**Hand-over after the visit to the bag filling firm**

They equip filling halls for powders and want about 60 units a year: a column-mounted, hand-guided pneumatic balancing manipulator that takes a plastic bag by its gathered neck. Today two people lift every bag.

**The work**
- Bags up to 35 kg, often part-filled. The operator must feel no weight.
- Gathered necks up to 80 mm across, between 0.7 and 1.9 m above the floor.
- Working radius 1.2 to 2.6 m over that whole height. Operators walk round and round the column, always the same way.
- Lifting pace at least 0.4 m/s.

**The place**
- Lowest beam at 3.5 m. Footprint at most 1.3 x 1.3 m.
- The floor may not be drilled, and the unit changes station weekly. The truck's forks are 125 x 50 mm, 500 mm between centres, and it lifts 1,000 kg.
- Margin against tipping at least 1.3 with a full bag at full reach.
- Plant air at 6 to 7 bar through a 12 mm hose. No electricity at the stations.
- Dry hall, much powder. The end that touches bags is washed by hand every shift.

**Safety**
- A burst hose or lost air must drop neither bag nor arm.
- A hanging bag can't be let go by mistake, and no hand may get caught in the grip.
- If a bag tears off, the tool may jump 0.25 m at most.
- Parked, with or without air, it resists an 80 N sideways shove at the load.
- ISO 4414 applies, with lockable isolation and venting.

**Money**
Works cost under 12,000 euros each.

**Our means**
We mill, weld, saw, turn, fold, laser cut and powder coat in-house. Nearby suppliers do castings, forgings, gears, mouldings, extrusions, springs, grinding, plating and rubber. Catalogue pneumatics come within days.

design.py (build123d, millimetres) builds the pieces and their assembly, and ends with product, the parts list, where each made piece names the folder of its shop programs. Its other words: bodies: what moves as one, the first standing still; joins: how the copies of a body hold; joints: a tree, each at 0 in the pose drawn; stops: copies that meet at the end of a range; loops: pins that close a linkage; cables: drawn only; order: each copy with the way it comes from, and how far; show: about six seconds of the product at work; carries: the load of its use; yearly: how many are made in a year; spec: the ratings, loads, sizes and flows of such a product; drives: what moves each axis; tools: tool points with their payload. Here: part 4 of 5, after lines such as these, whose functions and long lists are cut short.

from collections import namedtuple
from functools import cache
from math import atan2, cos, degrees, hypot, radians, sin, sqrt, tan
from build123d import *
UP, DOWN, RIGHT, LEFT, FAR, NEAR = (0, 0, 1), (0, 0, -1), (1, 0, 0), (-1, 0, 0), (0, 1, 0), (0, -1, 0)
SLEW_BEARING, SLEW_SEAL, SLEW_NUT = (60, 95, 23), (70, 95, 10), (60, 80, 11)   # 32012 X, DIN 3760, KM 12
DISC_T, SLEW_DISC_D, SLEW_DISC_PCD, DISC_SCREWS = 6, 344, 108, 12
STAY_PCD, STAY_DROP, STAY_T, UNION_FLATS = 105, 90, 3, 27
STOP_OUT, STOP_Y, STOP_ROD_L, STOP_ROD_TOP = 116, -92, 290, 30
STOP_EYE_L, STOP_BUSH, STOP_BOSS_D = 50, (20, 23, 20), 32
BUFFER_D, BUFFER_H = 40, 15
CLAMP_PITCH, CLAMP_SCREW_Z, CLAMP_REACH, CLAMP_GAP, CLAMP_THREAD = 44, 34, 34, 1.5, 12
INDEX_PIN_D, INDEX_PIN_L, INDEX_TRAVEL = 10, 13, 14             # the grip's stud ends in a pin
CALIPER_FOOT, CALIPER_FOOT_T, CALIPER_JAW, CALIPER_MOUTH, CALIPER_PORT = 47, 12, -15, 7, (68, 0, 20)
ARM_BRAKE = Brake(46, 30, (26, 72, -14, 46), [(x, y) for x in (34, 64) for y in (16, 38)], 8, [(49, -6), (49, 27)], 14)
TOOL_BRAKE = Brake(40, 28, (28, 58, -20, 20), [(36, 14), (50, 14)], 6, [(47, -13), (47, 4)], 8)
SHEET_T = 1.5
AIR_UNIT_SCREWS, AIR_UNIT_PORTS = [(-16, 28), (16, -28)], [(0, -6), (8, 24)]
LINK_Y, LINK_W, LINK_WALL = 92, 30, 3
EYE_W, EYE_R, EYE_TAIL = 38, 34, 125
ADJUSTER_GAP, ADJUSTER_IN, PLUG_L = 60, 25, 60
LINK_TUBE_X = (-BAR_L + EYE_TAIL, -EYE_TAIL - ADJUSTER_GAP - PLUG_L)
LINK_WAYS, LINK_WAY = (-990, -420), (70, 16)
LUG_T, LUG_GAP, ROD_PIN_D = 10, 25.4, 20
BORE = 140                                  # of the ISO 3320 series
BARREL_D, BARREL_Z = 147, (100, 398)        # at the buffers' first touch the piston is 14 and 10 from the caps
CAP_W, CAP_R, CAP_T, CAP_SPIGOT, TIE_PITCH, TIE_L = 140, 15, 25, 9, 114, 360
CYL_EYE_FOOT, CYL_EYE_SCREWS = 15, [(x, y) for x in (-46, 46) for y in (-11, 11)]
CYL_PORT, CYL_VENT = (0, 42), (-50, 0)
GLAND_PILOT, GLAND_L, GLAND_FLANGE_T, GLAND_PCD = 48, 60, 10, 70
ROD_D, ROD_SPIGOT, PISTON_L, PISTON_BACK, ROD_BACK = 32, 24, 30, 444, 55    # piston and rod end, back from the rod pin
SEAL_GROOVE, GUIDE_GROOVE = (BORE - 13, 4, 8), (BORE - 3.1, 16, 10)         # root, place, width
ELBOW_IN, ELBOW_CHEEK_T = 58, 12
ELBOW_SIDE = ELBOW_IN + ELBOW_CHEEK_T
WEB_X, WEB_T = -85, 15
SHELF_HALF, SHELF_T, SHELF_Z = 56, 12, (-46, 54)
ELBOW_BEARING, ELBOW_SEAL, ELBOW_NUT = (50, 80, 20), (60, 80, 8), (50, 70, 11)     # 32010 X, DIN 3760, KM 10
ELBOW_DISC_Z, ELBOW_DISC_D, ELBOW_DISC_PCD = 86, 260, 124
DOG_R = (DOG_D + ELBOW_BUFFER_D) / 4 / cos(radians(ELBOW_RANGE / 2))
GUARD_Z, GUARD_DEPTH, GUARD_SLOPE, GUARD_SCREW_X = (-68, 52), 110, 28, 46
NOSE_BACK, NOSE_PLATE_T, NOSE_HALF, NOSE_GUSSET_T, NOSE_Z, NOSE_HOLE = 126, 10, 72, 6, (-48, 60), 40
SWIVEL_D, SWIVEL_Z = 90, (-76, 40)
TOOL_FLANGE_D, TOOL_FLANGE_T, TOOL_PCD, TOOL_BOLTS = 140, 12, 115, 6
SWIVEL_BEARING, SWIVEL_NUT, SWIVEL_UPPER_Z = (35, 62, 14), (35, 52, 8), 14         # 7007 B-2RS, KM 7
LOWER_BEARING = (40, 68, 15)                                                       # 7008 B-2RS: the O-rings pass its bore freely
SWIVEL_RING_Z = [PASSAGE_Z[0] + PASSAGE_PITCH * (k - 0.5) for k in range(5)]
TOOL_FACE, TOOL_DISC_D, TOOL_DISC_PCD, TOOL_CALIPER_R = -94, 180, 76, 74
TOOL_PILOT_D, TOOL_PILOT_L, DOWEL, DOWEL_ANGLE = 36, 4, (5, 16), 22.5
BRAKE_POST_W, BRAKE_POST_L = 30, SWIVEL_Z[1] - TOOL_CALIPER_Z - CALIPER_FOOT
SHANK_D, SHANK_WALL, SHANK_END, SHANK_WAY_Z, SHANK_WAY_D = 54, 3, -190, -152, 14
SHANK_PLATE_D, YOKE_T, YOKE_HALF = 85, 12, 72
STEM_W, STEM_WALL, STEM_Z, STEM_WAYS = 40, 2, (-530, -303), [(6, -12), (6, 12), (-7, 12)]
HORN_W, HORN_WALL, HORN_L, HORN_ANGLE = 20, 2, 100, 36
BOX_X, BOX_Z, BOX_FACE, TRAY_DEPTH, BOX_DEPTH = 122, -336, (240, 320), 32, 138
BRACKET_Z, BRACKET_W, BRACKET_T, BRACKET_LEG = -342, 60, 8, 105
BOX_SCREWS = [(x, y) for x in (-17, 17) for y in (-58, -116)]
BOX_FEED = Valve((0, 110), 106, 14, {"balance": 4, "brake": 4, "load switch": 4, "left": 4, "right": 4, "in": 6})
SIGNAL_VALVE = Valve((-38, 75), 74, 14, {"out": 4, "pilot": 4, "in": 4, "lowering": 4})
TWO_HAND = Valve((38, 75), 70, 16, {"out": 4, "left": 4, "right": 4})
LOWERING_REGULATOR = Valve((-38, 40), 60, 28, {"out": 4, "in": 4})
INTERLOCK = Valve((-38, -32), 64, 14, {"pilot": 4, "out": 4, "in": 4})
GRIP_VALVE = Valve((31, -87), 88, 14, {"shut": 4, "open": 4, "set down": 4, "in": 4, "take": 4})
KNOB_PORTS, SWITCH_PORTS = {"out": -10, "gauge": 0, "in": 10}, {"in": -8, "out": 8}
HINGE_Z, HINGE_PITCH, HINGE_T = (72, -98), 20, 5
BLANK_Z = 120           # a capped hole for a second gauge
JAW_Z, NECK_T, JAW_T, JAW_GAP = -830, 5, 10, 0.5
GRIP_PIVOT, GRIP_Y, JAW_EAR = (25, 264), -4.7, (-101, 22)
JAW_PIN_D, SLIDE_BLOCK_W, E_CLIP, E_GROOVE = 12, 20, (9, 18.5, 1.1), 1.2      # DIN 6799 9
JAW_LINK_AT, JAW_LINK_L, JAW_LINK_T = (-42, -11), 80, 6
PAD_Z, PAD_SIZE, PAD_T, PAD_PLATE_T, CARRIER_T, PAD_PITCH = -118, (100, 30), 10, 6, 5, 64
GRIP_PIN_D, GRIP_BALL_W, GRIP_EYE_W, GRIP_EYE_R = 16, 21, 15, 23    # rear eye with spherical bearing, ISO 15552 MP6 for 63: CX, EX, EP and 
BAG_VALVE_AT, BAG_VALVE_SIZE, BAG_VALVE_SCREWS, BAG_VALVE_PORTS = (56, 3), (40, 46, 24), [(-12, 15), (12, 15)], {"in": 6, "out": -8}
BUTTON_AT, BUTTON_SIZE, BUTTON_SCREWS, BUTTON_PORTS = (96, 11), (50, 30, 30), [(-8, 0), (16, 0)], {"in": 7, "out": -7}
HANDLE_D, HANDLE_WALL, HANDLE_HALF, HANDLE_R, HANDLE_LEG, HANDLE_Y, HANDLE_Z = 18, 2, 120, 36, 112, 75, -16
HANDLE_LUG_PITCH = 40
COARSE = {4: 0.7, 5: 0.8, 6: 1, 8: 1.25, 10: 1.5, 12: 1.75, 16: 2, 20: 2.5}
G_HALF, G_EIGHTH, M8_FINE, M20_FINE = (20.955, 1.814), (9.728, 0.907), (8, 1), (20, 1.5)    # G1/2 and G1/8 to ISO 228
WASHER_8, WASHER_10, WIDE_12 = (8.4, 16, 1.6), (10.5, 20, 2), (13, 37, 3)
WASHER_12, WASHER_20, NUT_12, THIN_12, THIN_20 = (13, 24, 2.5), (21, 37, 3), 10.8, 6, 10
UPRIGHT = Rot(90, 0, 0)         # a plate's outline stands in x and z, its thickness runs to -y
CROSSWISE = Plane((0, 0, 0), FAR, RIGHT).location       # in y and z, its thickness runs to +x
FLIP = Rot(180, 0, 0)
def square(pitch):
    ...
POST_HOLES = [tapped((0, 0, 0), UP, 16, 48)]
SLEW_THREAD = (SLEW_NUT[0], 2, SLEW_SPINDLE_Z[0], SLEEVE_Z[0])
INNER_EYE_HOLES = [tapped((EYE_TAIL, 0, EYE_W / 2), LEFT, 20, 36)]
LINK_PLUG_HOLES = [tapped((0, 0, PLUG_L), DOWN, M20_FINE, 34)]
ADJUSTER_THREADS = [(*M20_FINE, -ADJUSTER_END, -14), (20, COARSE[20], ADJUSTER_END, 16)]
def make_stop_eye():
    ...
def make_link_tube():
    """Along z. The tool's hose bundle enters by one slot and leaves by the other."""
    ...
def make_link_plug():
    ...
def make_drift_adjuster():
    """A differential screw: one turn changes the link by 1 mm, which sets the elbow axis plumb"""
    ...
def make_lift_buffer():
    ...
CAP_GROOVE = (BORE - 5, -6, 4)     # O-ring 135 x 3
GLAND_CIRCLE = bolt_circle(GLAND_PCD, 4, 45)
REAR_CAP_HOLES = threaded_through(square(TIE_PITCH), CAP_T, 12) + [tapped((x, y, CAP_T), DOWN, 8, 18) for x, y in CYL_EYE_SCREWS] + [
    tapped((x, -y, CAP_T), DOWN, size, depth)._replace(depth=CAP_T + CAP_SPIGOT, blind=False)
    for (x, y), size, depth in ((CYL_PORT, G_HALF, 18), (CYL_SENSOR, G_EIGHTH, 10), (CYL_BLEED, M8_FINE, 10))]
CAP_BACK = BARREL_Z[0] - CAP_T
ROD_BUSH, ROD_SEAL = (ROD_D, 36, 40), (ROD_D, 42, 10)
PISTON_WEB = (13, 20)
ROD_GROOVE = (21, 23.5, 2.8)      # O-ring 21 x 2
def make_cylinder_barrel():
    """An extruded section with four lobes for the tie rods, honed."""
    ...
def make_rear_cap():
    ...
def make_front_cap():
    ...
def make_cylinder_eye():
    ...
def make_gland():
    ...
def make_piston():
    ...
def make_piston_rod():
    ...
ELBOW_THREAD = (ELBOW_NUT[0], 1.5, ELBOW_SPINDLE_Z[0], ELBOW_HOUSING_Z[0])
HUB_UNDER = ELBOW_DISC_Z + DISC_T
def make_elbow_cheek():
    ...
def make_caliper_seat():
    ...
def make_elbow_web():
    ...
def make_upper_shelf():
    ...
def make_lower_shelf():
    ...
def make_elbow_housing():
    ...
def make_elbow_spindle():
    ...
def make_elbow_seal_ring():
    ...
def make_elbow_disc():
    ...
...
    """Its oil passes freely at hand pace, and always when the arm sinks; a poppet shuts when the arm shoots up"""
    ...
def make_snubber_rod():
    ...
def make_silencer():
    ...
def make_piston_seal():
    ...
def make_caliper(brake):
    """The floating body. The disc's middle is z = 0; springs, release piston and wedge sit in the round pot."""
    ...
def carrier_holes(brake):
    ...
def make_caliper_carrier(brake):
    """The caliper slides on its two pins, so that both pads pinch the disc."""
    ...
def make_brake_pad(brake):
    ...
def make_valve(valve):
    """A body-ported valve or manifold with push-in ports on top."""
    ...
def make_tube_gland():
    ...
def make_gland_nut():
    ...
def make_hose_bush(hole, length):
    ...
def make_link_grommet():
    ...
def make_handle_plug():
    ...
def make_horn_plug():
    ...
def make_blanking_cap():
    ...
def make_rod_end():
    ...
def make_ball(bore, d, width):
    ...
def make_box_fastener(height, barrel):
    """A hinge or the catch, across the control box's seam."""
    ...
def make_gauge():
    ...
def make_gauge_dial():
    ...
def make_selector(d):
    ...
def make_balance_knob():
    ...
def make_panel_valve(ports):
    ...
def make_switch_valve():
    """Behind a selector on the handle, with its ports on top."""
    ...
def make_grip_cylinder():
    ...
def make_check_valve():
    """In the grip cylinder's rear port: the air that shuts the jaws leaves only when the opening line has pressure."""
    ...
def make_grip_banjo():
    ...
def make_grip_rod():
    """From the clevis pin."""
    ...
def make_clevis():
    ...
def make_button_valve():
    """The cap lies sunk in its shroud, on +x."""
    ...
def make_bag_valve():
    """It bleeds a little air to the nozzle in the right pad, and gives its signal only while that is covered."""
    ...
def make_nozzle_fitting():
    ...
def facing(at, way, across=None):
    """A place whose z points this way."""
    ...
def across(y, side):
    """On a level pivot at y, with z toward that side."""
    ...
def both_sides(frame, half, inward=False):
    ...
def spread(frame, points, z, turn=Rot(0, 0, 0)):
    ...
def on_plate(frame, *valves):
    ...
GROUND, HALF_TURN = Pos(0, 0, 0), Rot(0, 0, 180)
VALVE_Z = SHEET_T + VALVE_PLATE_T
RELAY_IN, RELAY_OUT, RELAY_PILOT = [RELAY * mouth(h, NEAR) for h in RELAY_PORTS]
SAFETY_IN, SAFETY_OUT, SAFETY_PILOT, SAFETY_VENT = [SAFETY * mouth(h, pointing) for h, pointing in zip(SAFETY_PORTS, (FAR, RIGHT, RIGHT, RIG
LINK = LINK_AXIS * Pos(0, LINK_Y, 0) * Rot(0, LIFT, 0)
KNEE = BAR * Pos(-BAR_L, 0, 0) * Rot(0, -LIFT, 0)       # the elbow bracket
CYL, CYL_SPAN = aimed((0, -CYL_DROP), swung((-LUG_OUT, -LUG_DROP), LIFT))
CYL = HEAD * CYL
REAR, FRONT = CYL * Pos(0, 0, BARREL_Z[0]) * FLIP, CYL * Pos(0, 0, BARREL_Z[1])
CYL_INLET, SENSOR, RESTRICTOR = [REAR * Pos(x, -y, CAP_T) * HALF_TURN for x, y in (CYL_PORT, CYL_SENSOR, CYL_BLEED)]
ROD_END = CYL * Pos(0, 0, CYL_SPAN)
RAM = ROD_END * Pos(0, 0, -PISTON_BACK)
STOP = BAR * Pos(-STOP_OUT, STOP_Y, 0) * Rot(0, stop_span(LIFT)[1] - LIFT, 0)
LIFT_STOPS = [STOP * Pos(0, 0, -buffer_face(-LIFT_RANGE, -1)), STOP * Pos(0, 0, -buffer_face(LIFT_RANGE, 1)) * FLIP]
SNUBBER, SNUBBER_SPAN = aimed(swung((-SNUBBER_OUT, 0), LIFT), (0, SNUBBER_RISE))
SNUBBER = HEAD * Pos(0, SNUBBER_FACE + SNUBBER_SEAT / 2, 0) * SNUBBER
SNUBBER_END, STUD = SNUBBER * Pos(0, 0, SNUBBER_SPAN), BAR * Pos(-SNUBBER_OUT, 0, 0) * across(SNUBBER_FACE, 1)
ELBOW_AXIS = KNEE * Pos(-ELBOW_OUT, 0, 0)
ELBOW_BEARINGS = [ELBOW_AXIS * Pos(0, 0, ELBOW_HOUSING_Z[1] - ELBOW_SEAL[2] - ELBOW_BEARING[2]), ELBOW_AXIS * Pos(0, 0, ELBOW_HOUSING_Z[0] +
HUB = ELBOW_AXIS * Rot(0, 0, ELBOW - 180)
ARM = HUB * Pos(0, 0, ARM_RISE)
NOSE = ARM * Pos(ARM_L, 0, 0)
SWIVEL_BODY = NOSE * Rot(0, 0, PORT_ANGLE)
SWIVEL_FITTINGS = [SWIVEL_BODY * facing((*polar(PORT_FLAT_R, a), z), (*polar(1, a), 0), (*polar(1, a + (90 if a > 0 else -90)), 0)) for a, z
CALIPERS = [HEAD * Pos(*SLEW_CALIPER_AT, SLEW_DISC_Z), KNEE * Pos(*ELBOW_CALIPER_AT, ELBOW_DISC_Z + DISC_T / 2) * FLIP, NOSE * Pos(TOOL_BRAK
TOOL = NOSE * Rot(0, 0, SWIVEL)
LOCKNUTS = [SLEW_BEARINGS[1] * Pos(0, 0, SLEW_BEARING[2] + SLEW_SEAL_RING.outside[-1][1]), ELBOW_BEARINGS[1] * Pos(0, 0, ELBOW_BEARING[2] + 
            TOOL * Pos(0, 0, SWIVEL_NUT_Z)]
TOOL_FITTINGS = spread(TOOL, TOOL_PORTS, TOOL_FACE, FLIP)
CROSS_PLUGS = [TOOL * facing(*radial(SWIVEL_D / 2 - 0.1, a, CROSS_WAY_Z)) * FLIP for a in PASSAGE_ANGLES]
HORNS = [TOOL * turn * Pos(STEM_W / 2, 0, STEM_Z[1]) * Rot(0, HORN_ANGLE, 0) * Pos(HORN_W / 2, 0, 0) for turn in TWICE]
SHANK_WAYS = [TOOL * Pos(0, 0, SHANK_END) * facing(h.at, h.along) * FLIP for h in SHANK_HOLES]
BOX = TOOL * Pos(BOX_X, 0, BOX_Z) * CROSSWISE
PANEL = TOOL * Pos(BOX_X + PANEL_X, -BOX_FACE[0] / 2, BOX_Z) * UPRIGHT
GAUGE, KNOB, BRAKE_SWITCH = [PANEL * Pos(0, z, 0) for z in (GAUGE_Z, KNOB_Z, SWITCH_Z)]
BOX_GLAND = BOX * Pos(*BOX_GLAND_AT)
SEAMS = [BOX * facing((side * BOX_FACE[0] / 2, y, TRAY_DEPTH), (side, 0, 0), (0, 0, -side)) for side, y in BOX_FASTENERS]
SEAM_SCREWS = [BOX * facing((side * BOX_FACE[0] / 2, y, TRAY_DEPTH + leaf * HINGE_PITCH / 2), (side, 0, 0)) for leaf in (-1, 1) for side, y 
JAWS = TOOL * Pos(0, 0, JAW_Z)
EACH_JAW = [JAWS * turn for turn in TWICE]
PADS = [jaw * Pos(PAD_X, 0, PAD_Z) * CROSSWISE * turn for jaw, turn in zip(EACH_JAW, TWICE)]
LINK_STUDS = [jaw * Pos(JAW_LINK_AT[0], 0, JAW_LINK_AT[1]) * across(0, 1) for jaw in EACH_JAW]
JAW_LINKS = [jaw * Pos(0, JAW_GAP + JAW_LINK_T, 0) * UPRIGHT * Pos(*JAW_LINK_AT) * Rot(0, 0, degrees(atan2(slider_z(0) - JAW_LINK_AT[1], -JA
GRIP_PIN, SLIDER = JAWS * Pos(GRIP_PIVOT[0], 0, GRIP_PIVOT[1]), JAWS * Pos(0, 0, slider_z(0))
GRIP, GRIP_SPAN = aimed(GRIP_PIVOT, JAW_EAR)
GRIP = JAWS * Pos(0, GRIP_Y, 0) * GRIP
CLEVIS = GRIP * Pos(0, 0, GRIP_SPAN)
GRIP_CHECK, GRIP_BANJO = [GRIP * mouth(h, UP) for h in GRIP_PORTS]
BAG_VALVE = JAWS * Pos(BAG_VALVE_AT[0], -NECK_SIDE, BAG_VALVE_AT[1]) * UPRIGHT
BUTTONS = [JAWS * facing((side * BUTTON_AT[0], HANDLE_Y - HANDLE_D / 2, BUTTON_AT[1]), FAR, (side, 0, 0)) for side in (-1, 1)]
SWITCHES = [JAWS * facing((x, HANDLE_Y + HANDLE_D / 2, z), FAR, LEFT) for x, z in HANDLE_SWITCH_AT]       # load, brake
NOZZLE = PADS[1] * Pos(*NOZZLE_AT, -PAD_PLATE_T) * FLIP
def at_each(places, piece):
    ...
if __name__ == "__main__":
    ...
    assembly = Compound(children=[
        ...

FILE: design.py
        LINK * Pos(LINK_TUBE_X[0], 0, 0) * CROSSWISE * make_link_tube(),  # Link tube-1
        *at_each([LINK * Pos(x, 0, 0) * turn * Pos(0, 0, LINK_W / 2) for x, turn in zip(LINK_WAYS, (FLIP, GROUND))], make_link_grommet()),  # Link grommet
        LINK * Pos(LINK_TUBE_X[1], 0, 0) * CROSSWISE * make_link_plug(),  # Link plug-1
        LINK * Pos(-EYE_TAIL - ADJUSTER_GAP / 2, 0, 0) * CROSSWISE * make_drift_adjuster(),  # Drift adjuster-1
        LINK * facing((-EYE_TAIL, 0, 0), LEFT, UP) * make_nut(20, THIN_20),  # Adjuster nut-1
        *at_each([LINK * facing((-EYE_TAIL - ADJUSTER_GAP, 0, 0), RIGHT, UP), ROD_END * Pos(0, 0, -ROD_BACK)], make_nut(20, THIN_20)),  # Fine nut

        STOP * Pos(0, STOP_BUSH[2] / 2, 0) * UPRIGHT * make_stop_eye(),  # Stop eye-1
        STOP * Pos(0, STOP_BUSH[2] / 2, 0) * UPRIGHT * make_bush(*STOP_BUSH),  # Stop bush-1
        STOP * Pos(0, 0, -STOP_ROD_TOP) * make_threaded_rod(12, STOP_ROD_L),  # Stop rod-1
        *at_each(LIFT_STOPS, make_lift_buffer()),  # Lift buffer
        *at_each([place * Pos(0, 0, BUFFER_H) for place in LIFT_STOPS], make_ring(*WIDE_12)),  # Stop washer
        *at_each([place * Pos(0, 0, BUFFER_H + WIDE_12[2]) for place in LIFT_STOPS], make_nut(12, NUT_12)),  # Stop nut
        *at_each([place * Pos(0, 0, BUFFER_H + WIDE_12[2] + NUT_12) for place in LIFT_STOPS] + [STOP * Pos(0, 0, -STOP_EYE_L) * FLIP], make_nut(12, THIN_12)),  # Stop locknut
        SNUBBER * make_snubber(),  # Snubber-1
        SNUBBER_END * make_snubber_rod(),  # Snubber rod-1

        CYL * Pos(0, 0, BARREL_Z[0]) * make_cylinder_barrel(),  # Cylinder barrel-1
        REAR * make_rear_cap(),  # Rear cap-1
        FRONT * make_front_cap(),  # Front cap-1
        *at_each([cap * Pos(0, 0, CAP_GROOVE[1] + CAP_GROOVE[2] / 2) for cap in (REAR, FRONT)], make_o_ring(CAP_GROOVE[0], 3)),  # Cap O-ring
        *at_each(spread(CYL, square(TIE_PITCH), CAP_BACK + 4 + TIE_L), make_threaded_rod(12, TIE_L)),  # Tie rod
        *at_each(spread(FRONT, square(TIE_PITCH), CAP_T), make_ring(*WASHER_12)),  # Tie washer
        *at_each(spread(FRONT, square(TIE_PITCH), CAP_T + WASHER_12[2]), make_nut(12, NUT_12)),  # Tie nut
        CYL * Pos(0, EYE_W / 2, 0) * UPRIGHT * make_cylinder_eye(),  # Cylinder eye-1
        *at_each(spread(REAR, CYL_EYE_SCREWS, CAP_T + CYL_EYE_FOOT), make_cap_screw(8, 30)),  # Eye screw
        FRONT * Pos(0, 0, CAP_T) * make_gland(),  # Gland-1
        *at_each(spread(FRONT, GLAND_CIRCLE, CAP_T + GLAND_FLANGE_T), make_cap_screw(6, 20)),  # Gland screw
        FRONT * Pos(0, 0, CAP_T + GLAND_L - ROD_SEAL[2]) * FLIP * make_bush(*ROD_BUSH),  # Rod bush-1
        FRONT * Pos(0, 0, CAP_T + GLAND_L) * FLIP * make_ring(ROD_D - 0.4, *ROD_SEAL[1:]),  # Rod seal-1
        FRONT * Pos(*CYL_VENT, CAP_T) * make_silencer(),  # Silencer-1
        CYL_INLET * make_lock_valve(),  # Lock valve-1
        SENSOR * make_load_sensor(),  # Load sensing valve-1
        RESTRICTOR * make_small_elbow(4),  # Bleed restrictor-1
        RAM * make_piston(),  # Piston-1
        RAM * make_piston_rod(),  # Piston rod-1
        RAM * Pos(0, 0, SEAL_GROOVE[1] + 0.5) * make_piston_seal(),  # Piston seal-1
        RAM * Pos(0, 0, GUIDE_GROOVE[1] + 0.1) * make_ring(GUIDE_GROOVE[0], BORE - 0.1, GUIDE_GROOVE[2] - 0.2),  # Guide band-1
        RAM * Pos(0, 0, ROD_GROOVE[1] + ROD_GROOVE[2] / 2) * make_o_ring(ROD_GROOVE[0], 2),  # Rod O-ring-1
        RAM * Pos(0, 0, PISTON_WEB[0]) * FLIP * make_cap_screw(12, 30),  # Piston screw-1
        ROD_END * make_rod_end(),  # Rod end-1
        ROD_END * make_ball(ROD_PIN_D, 34, LUG_GAP - 0.4),  # Rod end ball-1

        *at_each([KNEE * Pos(0, y, 0) * UPRIGHT for y in (-ELBOW_IN, ELBOW_SIDE)], make_elbow_cheek()),  # Elbow cheek
        KNEE * Pos(WEB_X, 0, 0) * CROSSWISE * make_elbow_web(),  # Elbow web-1
        ELBOW_AXIS * Pos(0, 0, SHELF_Z[0]) * make_lower_shelf(),  # Lower shelf-1
        ELBOW_AXIS * Pos(0, 0, SHELF_Z[1]) * make_upper_shelf(),  # Upper shelf-1

        CALIPERS[1] * Pos(0, 0, CALIPER_FOOT) * make_caliper_seat(),  # Caliper seat-1
        ELBOW_AXIS * make_elbow_housing(),  # Elbow housing-1
        *at_each(ELBOW_BEARINGS, make_cup(*ELBOW_BEARING)),  # Elbow bearing cup
        *at_each(ELBOW_BEARINGS, make_cone(*ELBOW_BEARING)),  # Elbow bearing cone
        *at_each([place * Pos(0, 0, ELBOW_BEARING[2]) for place in ELBOW_BEARINGS], make_ring(*ELBOW_SEAL)),  # Elbow seal
        HUB * make_elbow_spindle(),  # Elbow spindle-1
        ELBOW_BEARINGS[1] * Pos(0, 0, ELBOW_BEARING[2]) * make_elbow_seal_ring(),  # Elbow seal ring-1
        LOCKNUTS[1] * make_locknut(*ELBOW_NUT),  # Elbow locknut-1
        HUB * Pos(0, 0, ELBOW_DISC_Z) * make_elbow_disc(),  # Elbow disc-1
        HUB * Pos(0, 0, HUB_UNDER) * make_stop_flange(),  # Stop flange-1
        HUB * Pos(DOG_R, 0, ELBOW_DISC_Z) * make_stop_dog(),  # Stop dog-1
        ELBOW_AXIS * Pos(DOG_R, 0, SHELF_Z[1] + SHELF_T) * make_elbow_buffer(),  # Elbow buffer-1
        ELBOW_AXIS * Pos(DOG_R, 0, SHELF_Z[1]) * make_stop_post(),  # Stop post-1
        ELBOW_AXIS * Pos(-SHELF_HALF - SHEET_T, 0, 0) * CROSSWISE * make_elbow_guard(),  # Elbow guard-1
        *at_each(both_sides(ELBOW_AXIS * Pos(GUARD_SCREW_X, 0, SHELF_Z[0] + SHELF_T / 2), SHELF_HALF + SHEET_T), make_button_screw(6, 10)),  # Guard screw

        ARM * make_arm_tube(),  # Arm tube-1
        NOSE * Pos(-NOSE_BACK, 0, 0) * CROSSWISE * make_nose_plate(),  # Nose plate-1
        *at_each([NOSE * Pos(0, y, 0) * UPRIGHT for y in (-NOSE_HALF, NOSE_HALF + NOSE_GUSSET_T)], make_nose_gusset()),  # Nose gusset
        NOSE * Pos(0, 0, SWIVEL_Z[1]) * make_nose_top(),  # Nose top-1
        NOSE * Pos(NOSE_X, 0, 0) * CROSSWISE * make_hose_bush(NOSE_HOLE, NOSE_PLATE_T),  # Nose bush-1
        SWIVEL_BODY * make_swivel_housing(),  # Swivel housing-1
        *at_each(spread(NOSE, TOOL_CIRCLE, SWIVEL_Z[1] - TOOL_FLANGE_T, FLIP), make_ring(*WASHER_10)),  # Swivel washer
        *at_each(spread(NOSE, TOOL_CIRCLE, SWIVEL_Z[1] - TOOL_FLANGE_T - WASHER_10[2], FLIP), make_cap_screw(10, 25)),  # Swivel screw
        NOSE * Pos(0, 0, SWIVEL_UPPER_Z) * make_ball_ring(*SWIVEL_BEARING, outer=True),  # Swivel bearing outer-1
        NOSE * Pos(0, 0, SWIVEL_UPPER_Z) * make_ball_ring(*SWIVEL_BEARING, outer=False),  # Swivel bearing inner-1
        NOSE * Pos(0, 0, SWIVEL_Z[0]) * make_ball_ring(*LOWER_BEARING, outer=True),  # Lower bearing outer-1
        NOSE * Pos(0, 0, SWIVEL_Z[0]) * make_ball_ring(*LOWER_BEARING, outer=False),  # Lower bearing inner-1
        TOOL * make_swivel_spindle(),  # Swivel spindle-1
        *at_each(spread(TOOL, PASSAGES, SPINDLE_END, FLIP), make_set_screw(8, 8)),  # Passage plug
        *at_each(CROSS_PLUGS, make_set_screw(5, 4)),  # Cross plug
        TOOL * Pos(*DOWEL_AT, TOOL_FACE - DISC_T) * make_dowel(*DOWEL),  # Tool dowel-1
        *at_each([TOOL * Pos(0, 0, z) for z in SWIVEL_RING_Z], make_o_ring(31, 2.5)),  # Swivel O-ring
        LOCKNUTS[2] * make_locknut(*SWIVEL_NUT),  # Swivel locknut-1
        *at_each([SWIVEL_FITTINGS[k] for k in (0, 2, 3)] + [SAFETY_PILOT], make_small_elbow(4)),  # Signal elbow
        *at_each([SWIVEL_FITTINGS[k] for k in (1, 4)] + [SAFETY_VENT], make_small_elbow(6)),  # Small elbow
        *at_each([TOOL_FITTINGS[k] for k in (0, 2, 3)] + [RELAY_PILOT], make_straight_fitting(4)),  # Signal fitting
        TOOL_FITTINGS[1] * make_straight_fitting(6),  # Straight fitting-1
        CALIPERS[2] * make_caliper_carrier(TOOL_BRAKE),  # Tool caliper carrier-1
        CALIPERS[2] * make_caliper(TOOL_BRAKE),  # Tool caliper-1
        *at_each([CALIPERS[2] * turn for turn in (GROUND, FLIP)], make_brake_pad(TOOL_BRAKE)),  # Tool brake pad
        NOSE * Pos(0, BRAKE_POST_Y, SWIVEL_Z[1] - BRAKE_POST_L) * make_brake_post(),  # Brake post-1
        *at_each(spread(NOSE, BRAKE_POST_SCREWS, SWIVEL_Z[1] + TOOL_FLANGE_T), make_cap_screw(6, 110)),  # Post screw

        TOOL * Pos(0, 0, TOOL_FACE - DISC_T) * make_tool_disc(),  # Tool disc-1
        *at_each(spread(TOOL, TOOL_DISC_CIRCLE, TOOL_FACE - DISC_T, FLIP), make_cap_screw(8, 20)),  # Tool screw
        TOOL * Pos(0, 0, SHANK_END) * make_shank(),  # Shank-1
        *at_each(SHANK_WAYS, make_hose_bush(SHANK_WAY_D, SHANK_WALL + 1)),  # Shank bush
        TOOL * Pos(0, 0, SHANK_END - YOKE_T) * make_shank_plate(),  # Shank plate-1
        TOOL * Pos(0, YOKE_T / 2, STEM_Z[1]) * UPRIGHT * make_yoke(),  # Yoke-1
        *at_each(HORNS, make_horn()),  # Horn
        *at_each([horn * Pos(0, 0, HORN_L) for horn in HORNS], make_horn_plug()),  # Horn plug
        TOOL * Pos(0, 0, STEM_Z[0]) * make_stem(),  # Stem-1
        *at_each(spread(TOOL, STEM_WAYS, STEM_Z[1] - 16), make_ring(10.2, 12.3, 26)),  # Stem sleeve
        *at_each([JAWS * Pos(0, y, 0) * UPRIGHT for y in (-STEM_W / 2, NECK_SIDE)], make_neck_plate()),  # Neck plate
        *at_each([JAWS * Pos((side * HANDLE_LUG_PITCH - NECK_T) / 2, 0, 0) * CROSSWISE for side in (-1, 1)], make_handle_lug()),  # Handle lug
        JAWS * Pos(0, HANDLE_Y, HANDLE_Z) * UPRIGHT * make_handle(),  # Handle-1
        *at_each(spread(JAWS, [(side * HANDLE_HALF, HANDLE_Y) for side in (-1, 1)], HANDLE_Z - HANDLE_LEG, FLIP), make_handle_plug()),  # Handle plug
        BOX * Rot(0, 180, 0) * make_box_bracket(),  # Box bracket-1
        BOX * make_box_tray(),  # Box tray-1
        BOX * Pos(0, 0, BOX_DEPTH) * Rot(0, 180, 0) * make_box_cover(),  # Box cover-1
        BOX * Pos(0, 0, SHEET_T) * make_box_plate(),  # Box plate-1
        *at_each(spread(BOX, BOX_SCREWS, VALVE_Z), make_button_screw(6, 22)),  # Box screw
        *at_each(spread(BOX, BOX_SCREWS, -BRACKET_T, FLIP), make_dome_nut()),  # Dome nut
        *at_each(on_plate(BOX, BOX_FEED), make_valve(BOX_FEED)),  # Supply block
        *at_each(on_plate(BOX, TWO_HAND), make_valve(TWO_HAND)),  # Two hand block
        *at_each(on_plate(BOX, GRIP_VALVE), make_valve(GRIP_VALVE)),  # Grip valve
        *at_each(on_plate(BOX, INTERLOCK), make_valve(INTERLOCK)),  # Interlock valve
        *at_each(on_plate(BOX, SIGNAL_VALVE), make_valve(SIGNAL_VALVE)),  # Signal valve
        *at_each(on_plate(BOX, LOWERING_REGULATOR), make_valve(LOWERING_REGULATOR)),  # Lowering regulator
        BOX_GLAND * FLIP * make_tube_gland(),  # Tube gland-1
        BOX_GLAND * Pos(0, 0, SHEET_T) * make_gland_nut(),  # Gland nut-1
        *at_each(SEAMS[:2], make_box_fastener(54, 54)),  # Box hinge
        SEAMS[2] * make_box_fastener(24, 16),  # Box catch-1
        *at_each([place * Pos(0, 0, HINGE_T) for place in SEAM_SCREWS], make_button_screw(5, 10)),  # Hinge screw
        GAUGE * make_gauge(),  # Gauge-1
        GAUGE * Pos(0, 0, 4) * make_gauge_dial(),  # Gauge dial-1
        GAUGE * Pos(0, 0, -SHEET_T) * FLIP * make_ring(50, 60, 8),  # Gauge nut-1
        PANEL * Pos(0, BLANK_Z, 0) * make_blanking_cap(),  # Blanking cap-1
        KNOB * make_balance_knob(),  # Balance knob-1
        KNOB * Pos(0, 0, -SHEET_T) * make_panel_valve(KNOB_PORTS),  # Balance valve-1
        *at_each([BRAKE_SWITCH, SWITCHES[1] * Pos(0, 0, NECK_T)], make_selector(30)),  # Brake switch
        BRAKE_SWITCH * Pos(0, 0, -SHEET_T) * make_panel_valve(SWITCH_PORTS),  # Brake valve-1
        JAWS * Pos(0, HANDLE_Y + HANDLE_D / 2 + NECK_T, 0) * UPRIGHT * make_switch_plate(),  # Switch plate-1
        SWITCHES[0] * Pos(0, 0, NECK_T) * make_selector(30),  # Load switch-1
        SWITCHES[0] * make_switch_valve(),  # Load valve-1
        SWITCHES[1] * make_switch_valve(),  # Handle brake valve-1

        *at_each([jaw * Pos(0, -JAW_GAP, 0) * UPRIGHT for jaw in EACH_JAW], make_jaw()),  # Jaw
        *at_each([jaw * Pos(x, -JAW_GAP, z) * UPRIGHT for jaw, (x, z) in ((JAWS, JAW_EAR), (JAWS, (0, 0)), (EACH_JAW[1], (0, 0)))], make_bush(*JAW_BUSH)),  # Jaw bush
        *at_each([pad * Pos(0, 0, FINGER_X - PAD_X) for pad in PADS], make_pad_carrier()),  # Pad carrier
        *at_each([pad * Pos(0, 0, -PAD_PLATE_T) for pad in PADS], make_pad_plate()),  # Pad plate
        *at_each(PADS, make_jaw_pad()),  # Jaw pad
        *at_each([place for pad in PADS for place in spread(pad, PAD_SCREWS, FINGER_X - PAD_X, FLIP)], make_button_screw(5, 10)),  # Pad screw
        *at_each(JAW_LINKS, make_jaw_link()),  # Jaw link
        *at_each([link * Pos(x, 0, 0) for link in JAW_LINKS for x in (0, JAW_LINK_L)], make_bush(*LINK_BUSH)),  # Link bush
        *at_each(LINK_STUDS, make_link_stud()),  # Link stud
        SLIDER * across(0, 1) * make_slide_pin(),  # Slide pin-1
        *at_each(both_sides(SLIDER, NECK_SIDE, inward=True), make_slide_block()),  # Slide block
        *at_each(both_sides(SLIDER, SLIDE_PIN.grooves[1][1] + 0.05), make_circlip(*E_CLIP, gap=7.6)),  # Slide clip
        *at_each([stud * Pos(0, 0, LINK_STUD.grooves[0][1] + 0.05) for stud in LINK_STUDS], make_circlip(*E_CLIP, gap=7.6)),  # Link clip
        JAWS * across(-NECK_SIDE, -1) * make_shoulder_screw(JAW_PIN_D, 2 * NECK_SIDE, 10, 16),  # Jaw pin-1
        *at_each(both_sides(JAWS, STEM_W / 2 - 0.1, inward=True), make_jaw_spacer()),  # Jaw spacer
        GRIP_PIN * across(-NECK_SIDE, -1) * make_shoulder_screw(GRIP_PIN_D, 2 * NECK_SIDE, 12, 18),  # Grip pin-1
        GRIP_PIN * across((EYE_FLOAT - STEM_W) / 2, 1) * make_eye_washer(),  # Eye washer-1
        GRIP_PIN * across((STEM_W - EYE_FLOAT) / 2, -1) * make_eye_spacer(),  # Eye spacer-1
        GRIP_PIN * across(NECK_SIDE, 1) * make_nut(12, 14.4),  # Grip pin nut-1
        CLEVIS * across(-12.5, -1) * make_shoulder_screw(JAW_PIN_D, 25, 10, 16),  # Clevis pin-1
        *at_each([JAWS * across(NECK_SIDE, 1), CLEVIS * across(12.5, 1)], make_nut(10, 11.4)),  # Pin nut
        GRIP * make_grip_cylinder(),  # Grip cylinder-1
        GRIP_CHECK * make_check_valve(),  # Grip check valve-1
        GRIP_BANJO * make_grip_banjo(),  # Grip banjo-1
        CLEVIS * make_grip_rod(),  # Grip rod-1
        CLEVIS * Pos(0, 0, -54) * make_nut(12, THIN_12),  # Clevis nut-1
        CLEVIS * make_clevis(),  # Clevis-1
        BAG_VALVE * make_bag_valve(),  # Bag valve-1
        NOZZLE * make_nozzle_fitting(),  # Nozzle fitting-1
        *at_each(spread(BAG_VALVE, BAG_VALVE_SCREWS, BAG_VALVE_SIZE[2] - 4), make_cap_screw(4, 25)),  # Bag valve screw
        *at_each([BUTTONS[0] * Pos(0, 0, -NECK_T), BUTTONS[1] * FLIP], make_button_plate()),  # Button plate
        *at_each(BUTTONS, make_button_valve()),  # Button valve
        *at_each([screw for button in BUTTONS for screw in spread(button, BUTTON_SCREWS, BUTTON_SIZE[2])], make_cap_screw(4, 35)),  # Button screw
    ])


# ================================================================ pieces
S235, S355, DC01, C45, CRMO = "mild steel S235", "structural steel S355", "steel DC01", "steel C45", "alloy steel 42CrMo4"
INOX, ALU, EXTRUDED, RUBBER, PUR = "stainless steel 304", "aluminium 6061-T6", "aluminium 6063-T6", "rubber NBR", "TPU"
ORANGE, WHITE, DARK, GREY, ZINC = "#e8480f paint", "#e6e7e6 paint", "#26272b paint", "#c6c9cc paint", "zinc steel"
MADE = [
    (S235, WHITE, "Deck, Skirt, Ballast, Pocket floor, Pocket wall, Spine, Spine cap, Foot post"),
    (S355, DARK, "Foot plate, Column, Gusset, Column flange, Inlet socket"),
    (S355, ORANGE, "Slew flange, Slew sleeve, Head floor, Near cheek, Far cheek, Back plate, Head rib, Link lug, Stop tab, Stop plate, Bar tube, Bar cap, "
                   "Head hub, Elbow hub, Rod lug, Stop boss, Eye boss, Inner eye, Outer eye, Link tube, Link plug, Elbow cheek, Elbow web, Lower shelf, Upper shelf, "
                   "Caliper seat, Stop post, Stop flange, Stop dog, Elbow housing, Elbow spindle, Arm tube, Nose plate, Nose gusset, Nose top, Snubber boss, Snubber stud"),
    (S235, ZINC, "Stop collar, Slew disc, Union stay, Cylinder spacer, End washer"),
    (S355, ZINC, "Clamp jaw, Stop eye, Elbow disc, Caliper plate"),
    (CRMO, "steel", "Slew spindle, Slew seal ring, Elbow seal ring, Head pin, Elbow pin, Inner link pin, Outer link pin, Rod pin, Stop pin"),      # quenched and tempered bar
    (C45, ZINC, "Drift adjuster"),
    (C45, "chrome", "Piston rod"),
    (DC01, GREY, "Cabinet, Cabinet lid"),
    (DC01, DARK, "Hand hole cover"),
    (DC01, "#34353c paint", "Elbow guard"),
    (ALU, "aluminium", "Clamp block, Valve plate, Box plate, Rear cap, Front cap, Cylinder eye, Gland, Piston, Brake post, Swivel housing"),
    (EXTRUDED, "aluminium", "Cylinder barrel"),
    (INOX, "stainless steel", "Swivel spindle, Tool disc, Shank, Shank plate, Yoke, Horn, Stem, Neck plate, Handle lug, Handle, Box bracket, Box tray, "
                              "Box cover, Button plate, Switch plate, Jaw, Pad carrier, Pad plate, Jaw link, Link stud, Slide pin"),
    ("acetal (POM)", "white plastic", "Jaw spacer, Eye washer, Eye spacer, Slide block, Stop guide"),
    (PUR, "black rubber", "Lift buffer, Elbow buffer"),      # 92 Shore A
    (RUBBER, "grey rubber", "Jaw pad"),
]
STANDARD = {
    "ISO4762 M4x25": "Bag valve screw", "ISO4762 M4x30": "Valve screw", "ISO4762 M4x35": "Button screw", "ISO4762 M5x10": "Stay screw", "ISO4762 M6x20": "Gland screw",
    "ISO4762 M6x30": "Safety valve screw", "ISO4762 M6x110": "Post screw", "ISO4762 M8x16": "Tank screw", "ISO4762 M8x20": "Tool screw, Caliper screw",
    "ISO4762 M8x30": "Eye screw", "ISO4762 M10x25": "Swivel screw", "ISO4762 M10x30": "Plate screw", "ISO4762 M10x70": "Clamp bolt", "ISO4762 M12x30": "Piston screw",
    "ISO4762 M12x40": "Head screw", "ISO4762 M12x55": "Flange screw", "ISO7380 M5x8": "Lid screw, Cover screw", "ISO7380 M5x10": "Air unit screw, Hinge screw, Pad screw",
    "ISO7380 M6x10": "Guard screw", "ISO7380 M6x14": "Case screw", "ISO7380 M6x16": "Disc screw", "ISO7380 M6x22": "Box screw", "DIN1587 M6": "Dome nut",
    "ISO2338 5x16": "Tool dowel", "ISO4026 M5x4": "Cross plug", "ISO4026 M8x8": "Passage plug",       # the plugs are set in thread sealant
    "ISO10642 M10x25": "Pin screw", "ISO4017 M20x65": "Foot bolt", "ISO4026 M5x8": "Lock screw", "ISO4026 M8x10": "Collar screw", f"ROD M12x{STOP_ROD_L}": "Stop rod",
    f"ROD M12x{TIE_L}": "Tie rod", "ISO4032 M12": "Flange nut, Stop nut, Tie nut", "ISO4032 M16": "Foot nut", "ISO4035 M12": "Stop locknut",
    "ISO4035 M12x1.25": "Clevis nut", "ISO4035 M20": "Adjuster nut", "ISO4035 M20x1.5": "Fine nut", "ISO7040 M10": "Pin nut", "ISO7040 M12": "Grip pin nut",
    "ISO7089 M8": "Tank washer", "ISO7089 M10": "Swivel washer", "ISO7089 M12": "Flange washer, Head washer, Tie washer", "ISO7089 M20": "Foot washer",
    "DIN6799 9": "Slide clip, Link clip", "CLINCH M5": "Clinch nut", f"ORING {CAP_GROOVE[0]}x3": "Cap O-ring", "ORING 21x2": "Rod O-ring", "ORING 31x2.5": "Swivel O-ring",
}


def thread(male, size, start, end):
    d, pitch = size if isinstance(size, tuple) else (size, COARSE[size])
    start, end = [list(p) if isinstance(p, tuple) else [0, 0, p] for p in (start, end)]
    return {"male": male, "d": d, "pitch": pitch, "from": start, "to": end}


def tapped_threads(holes):
    return [thread(False, (h.thread, h.pitch), h.at, tuple(Vector(h.at) + Vector(h.along) * h.thread_depth)) for h in holes if h.thread]


def unit(name, finish, material, grams, *threads, **more):
    return {"bought": name, "finish": finish, "material": material, "grams": grams, **({"threads": list(threads)} if threads else {}), **more}


SLEW_UNIT, ELBOW_UNIT, SWIVEL_UNIT = "tapered roller bearing 32012 X", "tapered roller bearing 32010 X", "sealed angular contact ball bearing 7007 B-2RS"
HUB_UNIT, EYE_UNIT = "sealed spherical roller bearing BS2-2205-2RS", "sealed double-row ball bearing 4205-2RS"
UNION_UNIT, LOWER_UNIT = "rotary air union G1/2, 10 bar", "sealed angular contact ball bearing 7008 B-2RS"
BRAKE_UNIT = "spring-applied, air-released floating wedge caliper brake for a 6 mm disc, 3 kN clamping force, free from 5 bar"
TOOL_BRAKE_UNIT = "spring-applied, air-released floating caliper brake for a 6 mm disc, 350 N clamping force, free from 5 bar"
SNUBBER_UNIT = "one-way hydraulic snubber with spherical eyes, 140 stroke, drag under 100 N, locks when pushed in at over 45 mm/s, relieves at 7 kN"
RELAY_UNIT, FILTER_UNIT = "pilot-operated precision relay regulator G1/2, 10 bar, with silencer", "filter regulator G1/2, 5 micron, 10 bar"
GRIP_UNIT, GAUGE_UNIT = "double-acting compact air cylinder ISO 21287 63 x 70, 10 bar, with spherical rear eye MP6", "panel pressure gauge 50 mm, 0 to 10 bar"
PIECES = {name: {"folder": name.lower().replace(" ", "_"), "material": material, "finish": finish} for material, finish, names in MADE for name in names.split(", ")}
PIECES["Drift adjuster"]["threads"] = [thread(True, (d, pitch), start, end) for d, pitch, start, end in ADJUSTER_THREADS]
for piece, holes in (("Inner eye", INNER_EYE_HOLES), ("Link plug", LINK_PLUG_HOLES), ("Rear cap", REAR_CAP_HOLES), ("Foot post", POST_HOLES)):
    PIECES[piece]["threads"] = tapped_threads(holes)
PIECES |= {name: {"bought": standard, **({"finish": ZINC} if standard.startswith("ISO") else {})} for standard, names in STANDARD.items() for name in names.split(", ")}
for piece in ("Tool screw", "Tool dowel", "Passage plug", "Cross plug", "Box screw", "Dome nut", "Hinge screw", "Pad screw", "Button screw", "Bag valve screw",
              "Pin nut", "Grip pin nut", "Clevis nut", "Slide clip", "Link clip"):       # A2: the tool is washed down
    PIECES[piece]["finish"] = "stainless steel"
PIECES |= {
    "Levelling foot": unit("levelling foot M16 x 125, 40 mm pad", ZINC, "steel", 300, thread(True, 16, 20, 145)),
    "Inlet elbow": unit("push-in swivel elbow G1/2 for 12 mm tube", "nickel", "brass", 70, thread(True, G_HALF, 0, -12)),
    "Elbow fitting": unit("push-in swivel elbow G1/2 for 10 mm tube", "nickel", "brass", 70, thread(True, G_HALF, 0, -12)),
    "Signal elbow": unit("push-in swivel elbow M8x1 for 4 mm tube", "black plastic", "brass", 10, thread(True, M8_FINE, 0, -7)),
    "Signal fitting": unit("push-in fitting M8x1 for 4 mm tube, with inner hexagon", "nickel", "brass", 7, thread(True, M8_FINE, 0, -7)),
    "Small elbow": unit("push-in swivel elbow M8x1 for 6 mm tube", "black plastic", "brass", 10, thread(True, M8_FINE, 0, -7)),
    "Straight fitting": unit("push-in fitting M8x1 for 6 mm tube, with inner hexagon", "nickel", "brass", 7, thread(True, M8_FINE, 0, -7)),
    "Silencer": unit("sintered silencer G1/8", "bronze", "bronze", 10, thread(True, G_EIGHTH, 0, -6)),
    "Supply fitting": unit("push-in fitting G1/2 for 12 mm tube", "nickel", "brass", 40, thread(True, G_HALF, 0, -12)),
    "Port fitting": unit("push-in fitting G1/2 for 10 mm tube", "nickel", "brass", 40, thread(True, G_HALF, 0, -12)),
    "Hose fuse": unit("hose-break flow fuse G1/2 for 10 mm tube, shuts at 450 normal litres a minute", "aluminium", "aluminium", 60, thread(True, G_HALF, 0, -12)),
    "Lock valve": unit("piloted banjo lock-up valve G1/2, shuts under a set pilot pressure, 10 bar", "nickel", "brass", 280,
                       thread(True, G_HALF, 0, -12), *tapped_threads(LOCK_PORTS)),
    "Shut-off valve": unit("lockable venting ball valve G1/2 with coupling plug", "nickel", "brass", 260, *tapped_threads(BALL_VALVE_PORTS)),
    "Dump valve": unit("lockable ball valve G1/2 with silencer", "nickel", "brass", 280, thread(True, G_HALF, 0, -12)),
    "Tank gauge": unit("pressure gauge 40 mm G1/8, 0 to 10 bar", "black plastic", "ABS", 55, thread(True, G_EIGHTH, 0, -7)),
    "Grease nipple": unit("grease nipple DIN 71412 A M6", ZINC, "steel", 3, thread(True, 6, 0, -5.5)),
    "Slew bearing cup": unit(SLEW_UNIT, "steel", "steel", 230), "Slew bearing cone": unit(SLEW_UNIT, "steel", "steel", 360),
    "Elbow bearing cup": unit(ELBOW_UNIT, "steel", "steel", 140), "Elbow bearing cone": unit(ELBOW_UNIT, "steel", "steel", 230),
    "Swivel bearing outer": unit(SWIVEL_UNIT, "steel", "steel", 100), "Swivel bearing inner": unit(SWIVEL_UNIT, "steel", "steel", 55),
    "Lower bearing outer": unit(LOWER_UNIT, "steel", "steel", 120), "Lower bearing inner": unit(LOWER_UNIT, "steel", "steel", 70),
    "Hub bearing outer": unit(HUB_UNIT, "steel", "steel", 110), "Hub bearing inner": unit(HUB_UNIT, "steel", "steel", 150),
    "Eye bearing outer": unit(EYE_UNIT, "steel", "steel", 75), "Eye bearing inner": unit(EYE_UNIT, "steel", "steel", 90),
    "Eye circlip": unit("circlip DIN 472 52 x 2", "blackened steel", "spring steel", 8, flexible=True),
    "Pivot spacer": unit("pack of shim washers DIN 988 25 x 35", "steel", "steel", 11),
    "Inner shim": unit("support washer DIN 988 25 x 35 x 2", "steel", "steel", 7),
    "Snubber": unit(SNUBBER_UNIT, "black paint", "steel", 1900), "Snubber rod": unit(SNUBBER_UNIT, "chrome", "steel", 620),
    "Slew seal": unit("lip seal DIN 3760 70 x 95 x 10", "black rubber", RUBBER, 45),
    "Elbow seal": unit("lip seal DIN 3760 60 x 80 x 8", "black rubber", RUBBER, 30),
    "Slew locknut": unit("shaft nut M60x2 for a locking screw", "steel", "steel", 170, thread(False, SLEW_THREAD[:2], 0, SLEW_NUT[2]), *tapped_threads([lock_hole(*SLEW_NUT)])),
    "Elbow locknut": unit("shaft nut M50x1.5 for a locking screw", "steel", "steel", 140, thread(False, ELBOW_THREAD[:2], 0, ELBOW_NUT[2]), *tapped_threads([lock_hole(*ELBOW_NUT)])),
    "Swivel locknut": unit("shaft nut M35x1.5 for a locking screw", "steel", "steel", 70, thread(False, SWIVEL_THREAD[:2], 0, SWIVEL_NUT[2]), *tapped_threads([lock_hole(*SWIVEL_NUT)])),
    "Union rotor": unit(UNION_UNIT, "steel", "steel", 110, thread(True, G_HALF, 0, 12)), "Union stator": unit(UNION_UNIT, "brass", "brass", 480, *tapped_threads(UNION_PORTS)),
    "Stay post": unit("hexagon spacer M5 x 90, male and female", ZINC, "steel", 38, thread(True, 5, 0, -8), thread(False, 5, STAY_DROP, STAY_DROP - 10)),
    "Caliper carrier": unit(BRAKE_UNIT, ZINC, "steel", 310, *tapped_threads(carrier_holes(ARM_BRAKE))),
    "Caliper": unit(BRAKE_UNIT, ZINC, "steel", 950), "Brake pad": unit(BRAKE_UNIT, "dark grey plastic", "friction lining", 9),
    "Tool caliper carrier": unit(TOOL_BRAKE_UNIT, ZINC, "steel", 130, *tapped_threads(carrier_holes(TOOL_BRAKE))),

    "Tool caliper": unit(TOOL_BRAKE_UNIT, "aluminium", "aluminium", 360), "Tool brake pad": unit(TOOL_BRAKE_UNIT, "dark grey plastic", "friction lining", 8),
    "Clamp grip": unit("screw-in index bolt M12 with a hardened 10 mm pin and a cylindrical grip", "#86c5b0 plastic", "steel", 85, thread(True, CLAMP_THREAD, -INDEX_PIN_L, -CLAMP_STUD)),
    "Safety valve": unit("air-piloted blocking valve G1/2, normally shut, with needle bypass and a second port on its outlet side, 10 bar", "black paint", "aluminium", 520, *tapped_threads(SAFETY_PORTS)),
    "Tank": unit("certified air tank 3.5 l, 11 bar", ORANGE, "steel", 3300, *tapped_threads(TANK_PORTS)),
    "Grommet": unit("rubber grommet for a 16 mm hole", "black rubber", RUBBER, 1),
    "Cabinet bush": unit("rubber sleeve grommet for a 28 mm hole", "black rubber", RUBBER, 5),
    "Nose bush": unit("rubber sleeve grommet for a 40 mm hole", "black rubber", RUBBER, 5),
    "Shank bush": unit("rubber sleeve grommet for a 14 mm hole", "black rubber", RUBBER, 1),
    "Bar bush": unit("rubber sleeve grommet for a 20 mm hole", "black rubber", RUBBER, 1.5),
    "Link grommet": unit("oblong rubber grommet 70 x 16", "black rubber", RUBBER, 2),
    "Stem sleeve": unit("rubber grommet sleeve 10 x 12 x 26", "black rubber", RUBBER, 1.2),
    "Handle plug": unit("ribbed end plug for 18 x 2 tube", "grey rubber", "TPE", 2),
    "Horn plug": unit("ribbed end plug for 20 x 20 x 2 tube", "black rubber", "TPE", 3),
    "Blanking cap": unit("snap-in blanking cap for a 50 mm hole", "#a9a5a0 plastic", "TPE", 6),
    "Inlet check valve": unit("check valve block for 10 mm tube, with a test port on its inlet side, 10 bar", "aluminium", "aluminium", 150),
    "Manifold": unit("six-port air manifold, 10 bar", "aluminium", "aluminium", 260),
    "Pilot regulator": unit("precision pilot regulator with gauge, 0.1 to 8 bar", "grey plastic", "aluminium", 220),
    "Shuttle valve": unit("shuttle valve for 4 mm tube, 10 bar", "grey plastic", "PA6", 45),
    "Signal tee": unit("three-port distributor block for 4 mm tube", "grey plastic", "PA6", 35),
    "Load sensing valve": unit("screw-in adjustable 3/2 pressure threshold valve G1/8, normally open, 1 to 8 bar", "aluminium", "aluminium", 70, thread(True, G_EIGHTH, 0, -8)),
    "Ramp valve": unit("lockable precision needle throttle with a 25 ml timing volume, 10 bar", "aluminium", "aluminium", 100),
    "Diverter valve": unit("self-piloted adjustable 3/2 pressure sequence valve, both outlets piped, 1 to 8 bar", "aluminium", "aluminium", 110),
    "Lowering valve": unit("air-piloted 2/2 valve, normally shut, pilot from 2 bar, with lockable exhaust throttle and silencer, 10 bar", "aluminium", "aluminium", 110),
    "Lowering regulator": unit("miniature relieving regulator with reverse flow, preset to 2.4 bar, for 4 mm tube", "grey plastic", "PA6", 45),
    "Bleed restrictor": unit("push-in swivel elbow M8x1 for 4 mm tube, with a 0.8 mm orifice", "nickel", "brass", 10, thread(True, M8_FINE, 0, -7)),
    "Bleed switch": unit("lockable rotary selector head 30 mm for a 22 mm hole", "#c0281e plastic", "PA6", 22, thread(True, (22, 1), 0, -14)),
    "Bleed valve": unit("2/2 poppet panel valve body with silencer, normally shut, 10 bar", "black plastic", "PA6", 45, thread(False, (22, 1), 0, -14)),
    "Tube gland": unit("polyamide cable gland M20x1.5 with an insert for three 4 mm tubes", "black plastic", "PA6", 12, thread(True, M20_FINE, 0, -9)),
    "Gland nut": unit("polyamide gland locknut M20x1.5", "black plastic", "PA6", 2, thread(False, M20_FINE, 0, 5)),
    "Grip valve": unit("5/2 double-pilot valve with one dominant pilot and silencers, 10 bar", "aluminium", "aluminium", 160),
    "Interlock valve": unit("adjustable 3/2 pressure sequence valve, normally shut, 1 to 8 bar", "aluminium", "aluminium", 110),
    "Signal valve": unit("air-piloted 3/2 changeover valve, both inlets piped, 10 bar", "grey plastic", "PA6", 55),
    "Two hand block": unit("pneumatic two-hand control block to ISO 13851 type III A, 0.5 s, for 4 mm tube", "grey plastic", "PA6", 90),
    "Supply block": unit("six-port air distributor block, 6 and 4 mm", "grey plastic", "PA6", 65),
    "Brake distributor": unit("three-port air distributor block", "aluminium", "aluminium", 110),
    "Relay regulator": unit(RELAY_UNIT, "aluminium", "aluminium", 750, *[thread(False, 5, (x, y, 0), (x, y, 12)) for x, y in AIR_UNIT_SCREWS], *tapped_threads(RELAY_PORTS)),
    "Filter regulator": unit(FILTER_UNIT, "light grey paint", "aluminium", 520, *[thread(False, 5, (x, y, 0), (x, y, 12)) for x, y in AIR_UNIT_SCREWS], *tapped_threads(FILTER_PORTS)),
    "Relay knob": unit(RELAY_UNIT, "black plastic", "PA6", 50), "Filter knob": unit(FILTER_UNIT, "black plastic", "PA6", 60),
    "Hose eye": unit("hose guide eye M6", ZINC, "steel", 90, thread(True, 6, 0, -8)),
    "Stop bush": unit("PTFE-lined plain bush 20 x 23 x 20", "bronze", "bronze", 15),
    "Stop washer": unit("wide washer ISO 7093 12", ZINC, "steel", 22),
    "Rod end": unit("rod end bearing 20 mm, male M20x1.5", ZINC, "steel", 270, thread(True, M20_FINE, -31, -ROD_END_L)),
    "Rod end ball": unit("rod end bearing 20 mm, male M20x1.5", "steel", "steel", 85),
    "Rod bush": unit("PTFE-lined plain bush 32 x 36 x 40", "bronze", "bronze", 65),
    "Rod seal": unit("rod lip seal and wiper 32 x 42 x 10", "black rubber", RUBBER, 7),
    "Piston seal": unit(f"low-friction piston lip seal {BORE} x {SEAL_GROOVE[0]} x 7", "black rubber", RUBBER, 18),
    "Guide band": unit("PTFE piston guide band 9.8 x 1.5, cut to length", "brown plastic", "PTFE", 15, flexible=True),
    "Box hinge": unit("polyamide hinge 36 x 54", "black plastic", "PA6", 18), "Box catch": unit("screw-down catch 36 x 24", "black plastic", "PA6", 8),
    "Gauge": unit(GAUGE_UNIT, "black plastic", "ABS", 80, thread(True, (50, 1.5), 0, -26)), "Gauge dial": unit(GAUGE_UNIT, "white plastic", "ABS", 5),
    "Gauge nut": unit("panel ring nut M50x1.5", "black plastic", "PA6", 8, thread(False, (50, 1.5), 0, 8)),
    "Balance knob": unit("setting knob and bonnet 42 mm of a panel regulator, for a 22 mm hole", "black plastic", "PA6", 30, thread(True, (22, 1), 0, -14)),
    "Brake switch": unit("latching rotary selector head 30 mm for a 22 mm hole", "#5d6a68 plastic", "PA6", 22, thread(True, (22, 1), 0, -14)),
    "Balance valve": unit("relieving precision panel regulator with gauge port, 0.1 to 8 bar", "aluminium", "aluminium", 95, thread(False, (22, 1), 0, -14)),
    "Brake valve": unit("3/2 panel valve body, 10 bar", "black plastic", "PA6", 45, thread(False, (22, 1), 0, -14)),
    "Load switch": unit("latching rotary selector head 30 mm for a 22 mm hole, black", "black plastic", "PA6", 22, thread(True, (22, 1), 0, -14)),
    "Load valve": unit("3/2 panel valve body with side ports, normally shut, 10 bar", "black plastic", "PA6", 45, thread(False, (22, 1), 0, -14)),
    "Handle brake valve": unit("3/2 panel valve body with side ports, 10 bar", "black plastic", "PA6", 45, thread(False, (22, 1), 0, -14)),
    "Jaw bush": unit("PTFE-lined plain bush 12 x 14 x 10", "bronze", "bronze", 3),
    "Link bush": unit("PTFE-lined plain bush 12 x 14 x 6", "bronze", "bronze", 2),
    "Jaw pin": unit("stainless shoulder screw ISO 7379 12 x 50, M10", "stainless steel", INOX, 68, thread(True, 10, -50, -66)),
    "Grip pin": unit("stainless shoulder screw ISO 7379 16 x 50, M12", "stainless steel", INOX, 130, thread(True, 12, -50, -68)),
    "Clevis pin": unit("stainless shoulder screw ISO 7379 12 x 25, M10", "stainless steel", INOX, 46, thread(True, 10, -25, -41)),
    "Grip cylinder": unit(GRIP_UNIT, "aluminium", "aluminium", 1110, *tapped_threads(GRIP_PORTS)),
    "Grip check valve": unit("piloted check valve G1/8 with manual release, 10 bar", "dark grey paint", "aluminium", 55, thread(True, G_EIGHTH, 0, -7)),
    "Grip banjo": unit("push-in double banjo G1/8 for two 4 mm tubes", "nickel", "brass", 40, thread(True, G_EIGHTH, 0, -7)),
    "Grip rod": unit(GRIP_UNIT, "chrome", "stainless steel 304", 260, thread(True, (12, 1.25), -54, -32)),
    "Clevis": unit("stainless rod clevis ISO 8140 M12x1.25", "stainless steel", INOX, 160, thread(False, (12, 1.25), -48, -28)),
    "Button valve": unit("3/2 push button valve with shroud, 10 bar", "aluminium", "aluminium", 120),
    "Bag valve": unit("back-pressure sensor relay 3/2 with its own bleed restrictor, normally shut, switches at 0.2 bar, 2 to 8 bar", "aluminium", "aluminium", 100),
    "Nozzle fitting": unit("stainless push-in fitting M5 for 4 mm tube, with inner hexagon", "stainless steel", INOX, 4, thread(True, 5, 0, -5)),
}


def some(name, first, last=None):
    """Copies 1 to first of a piece, or first to last."""
    return [f"{name}-{k}" for k in (range(first, last + 1) if last else range(1, first + 1))]


def copies(text):
    """'Deck, Skirt 1-2, Grommet 5' as a list of copies."""
    found = []
    for item in text.split(", "):
        name, _, numbers = item.rpartition(" ")
        ends = numbers.split("-")
        found += some(name, int(ends[0]), int(ends[-1])) if numbers[0].isdigit() else [item if item[0] == "@" else f"{item}-1"]
    return found


def spot(frame, point=(0, 0, 0)):
    return [round(v, 4) for v in (frame * Pos(point)).position]


def way(frame, direction=UP):
    return [round(v, 7) for v in (frame * Pos(direction)).position - frame.position]


# ================================================================ what moves, and what holds together
BODIES = {
    "frame": "Deck",
    "head": "Head floor, Near cheek, Far cheek, Back plate, Head rib 1-2, Link lug, Stop tab, Stop plate, Head washer 1-8, Head screw 1-8, Slew spindle, "
            "Slew bearing cone 1-2, Slew seal ring, Slew locknut, Lock screw 1, Union rotor, Elbow fitting 1-4, Port fitting 1-3, Hose fuse 1, Signal elbow 4, Small elbow 3, Signal fitting 4, "
            "Stop guide, Caliper plate, Plate screw 1-3, Caliper carrier 1, Caliper 1, Brake pad 1-2, Caliper screw 1-4, Clamp block, Clamp jaw, Clamp bolt 1-2, "
            "Safety valve, Safety valve screw 1-2, Tank, Dump valve, Tank gauge, Tank washer 1-2, Tank screw 1-2, Cabinet, Cabinet lid, Valve plate, Case screw 1-4, Clinch nut 1-4, "
            "Lid screw 1-4, Grommet 1-7, Cabinet bush, Inlet check valve, Manifold, Pilot regulator 1-2, Shuttle valve 1-2, Signal tee 1-2, Brake distributor, "
            "Ramp valve, Diverter valve, Lowering valve, Bleed switch, Bleed valve, Snubber boss, Rod pin 2, End washer 15-16, Pin screw 15-16, Inner shim 1, Inner shim 3, "
            "Valve screw 1-24, Relay regulator, Relay knob, Filter regulator, Filter knob, Air unit screw 1-4, Head pin 1-2, Inner link pin, End washer 1-6, "
            "Pin screw 1-6, Pivot spacer 1-2, Pivot spacer 5-6, Pivot spacer 9-10, Cylinder spacer 1-2, Hub bearing inner 1-2, Eye bearing inner 1-2, Eye bearing inner 5-6",
    "clamp": "Clamp grip",
    "bar": "Bar tube, Bar cap 1-2, Head hub, Elbow hub, Rod lug 1-2, Stop boss, Eye boss, Hose eye, Bar bush 1-2, Hub bearing outer 1-4, Rod pin, Stop pin, "
           "End washer 11-14, Pin screw 11-14, Rod end ball, Snubber stud, End washer 17, Pin screw 17",
    "snubber": "Snubber",
    "snubber rod": "Snubber rod",
    "link": "Link tube, Inner eye, Outer eye, Link plug, Drift adjuster, Adjuster nut, Fine nut 1, Eye bearing outer 1-4, Eye circlip 1-2, Link grommet 1-2",
    "stop rod": "Stop rod, Stop eye, Stop bush, Lift buffer 1-2, Stop washer 1-2, Stop nut 1-2, Stop locknut 1-3",
    "cylinder": "Cylinder barrel, Rear cap, Front cap, Cap O-ring 1-2, Tie rod 1-4, Tie washer 1-4, Tie nut 1-4, Cylinder eye, Eye screw 1-4, Gland, Gland screw 1-4, Rod bush, "
                "Rod seal, Silencer, Lock valve, Load sensing valve, Bleed restrictor, Hose fuse 2, Eye bearing outer 5-6, Eye circlip 3",
    "piston": "Piston rod, Piston, Piston seal, Guide band, Rod O-ring, Piston screw, Rod end, Fine nut 2",
    "elbow": "Elbow housing, Elbow cheek 1-2, Elbow web, Lower shelf, Upper shelf, Caliper seat, Elbow bearing cup 1-2, Elbow seal 1-2, Elbow buffer, Grease nipple 2, "
             "Stop post, Elbow guard, Guard screw 1-2, Caliper carrier 2, Caliper 2, Brake pad 3-4, Caliper screw 5-8, Elbow pin, Outer link pin, End washer 7-10, "
             "Pin screw 7-10, Pivot spacer 3-4, Pivot spacer 7-8, Hub bearing inner 3-4, Eye bearing inner 3-4, Inner shim 2",
    "arm": "Arm tube, Elbow spindle, Elbow bearing cone 1-2, Elbow seal ring, Elbow locknut, Lock screw 2, Stop flange, Elbow disc, Disc screw 13-19, Stop dog, Nose plate, "
           "Nose gusset 1-2, Nose top, Nose bush, Swivel housing, Swivel washer 1-6, Swivel screw 1-6, Swivel bearing outer, Lower bearing outer, Signal elbow 1-3, "
           "Small elbow 1-2, Brake post, Post screw 1-2, Tool caliper carrier, Tool caliper, Tool brake pad 1-2",
    "tool": "Stem, Swivel spindle, Swivel bearing inner, Lower bearing inner, Swivel O-ring 1-5, Swivel locknut, Lock screw 3, Passage plug 1-4, Cross plug 1-4, Tool dowel, "
            "Signal fitting 1-3, Straight fitting, Tool disc, Tool screw 1-4, Shank, Shank plate, Yoke, Horn 1-2, Horn plug 1-2, Neck plate 1-2, Handle lug 1-2, Handle, "
            "Box bracket, Box tray, Box cover, Box plate, Box hinge 1-2, Box catch, Hinge screw 1-6, Clinch nut 5-10, Box screw 1-4, Dome nut 1-4, Grommet 8-11, Supply block, "
            "Two hand block, Grip valve, Interlock valve, Signal valve, Lowering regulator, Shuttle valve 3, Signal tee 3-6, Valve screw 25-46, Gauge, Gauge dial, Gauge nut, Blanking cap, "
            "Balance knob, Balance valve, Brake switch 1-2, Brake valve, Switch plate, Handle brake valve, Load switch, Load valve, Tube gland, Gland nut, "
            "Jaw pin, Jaw spacer 1-2, Pin nut 1, Grip pin, Eye washer, Eye spacer, Grip pin nut, Bag valve, "
            "Bag valve screw 1-2, Button plate 1-2, Button valve 1-2, Button screw 1-4, Shank bush 1-2, Stem sleeve 1-3, Handle plug 1-2",
    "left jaw": "Jaw 1, Jaw bush 1-2, Pad carrier 1, Pad plate 1, Jaw pad 1, Pad screw 1-2, Link stud 1, Link clip 1",
    "right jaw": "Jaw 2, Jaw bush 3, Pad carrier 2, Pad plate 2, Jaw pad 2, Pad screw 3-4, Link stud 2, Link clip 2, Nozzle fitting",
    "left link": "Jaw link 1, Link bush 1-2",
    "right link": "Jaw link 2, Link bush 3-4",
    "slider": "Slide pin, Slide block 1-2, Slide clip 1-2",
    "grip cylinder": "Grip cylinder, Grip check valve, Grip banjo",
    "grip rod": "Grip rod, Clevis, Clevis nut, Clevis pin, Pin nut 2",
}


def joined(kind, *pairs):
    """Each copy of the first list with each of the second."""
    return [[a, b, kind] for first, second in pairs for a in copies(first) for b in copies(second)]
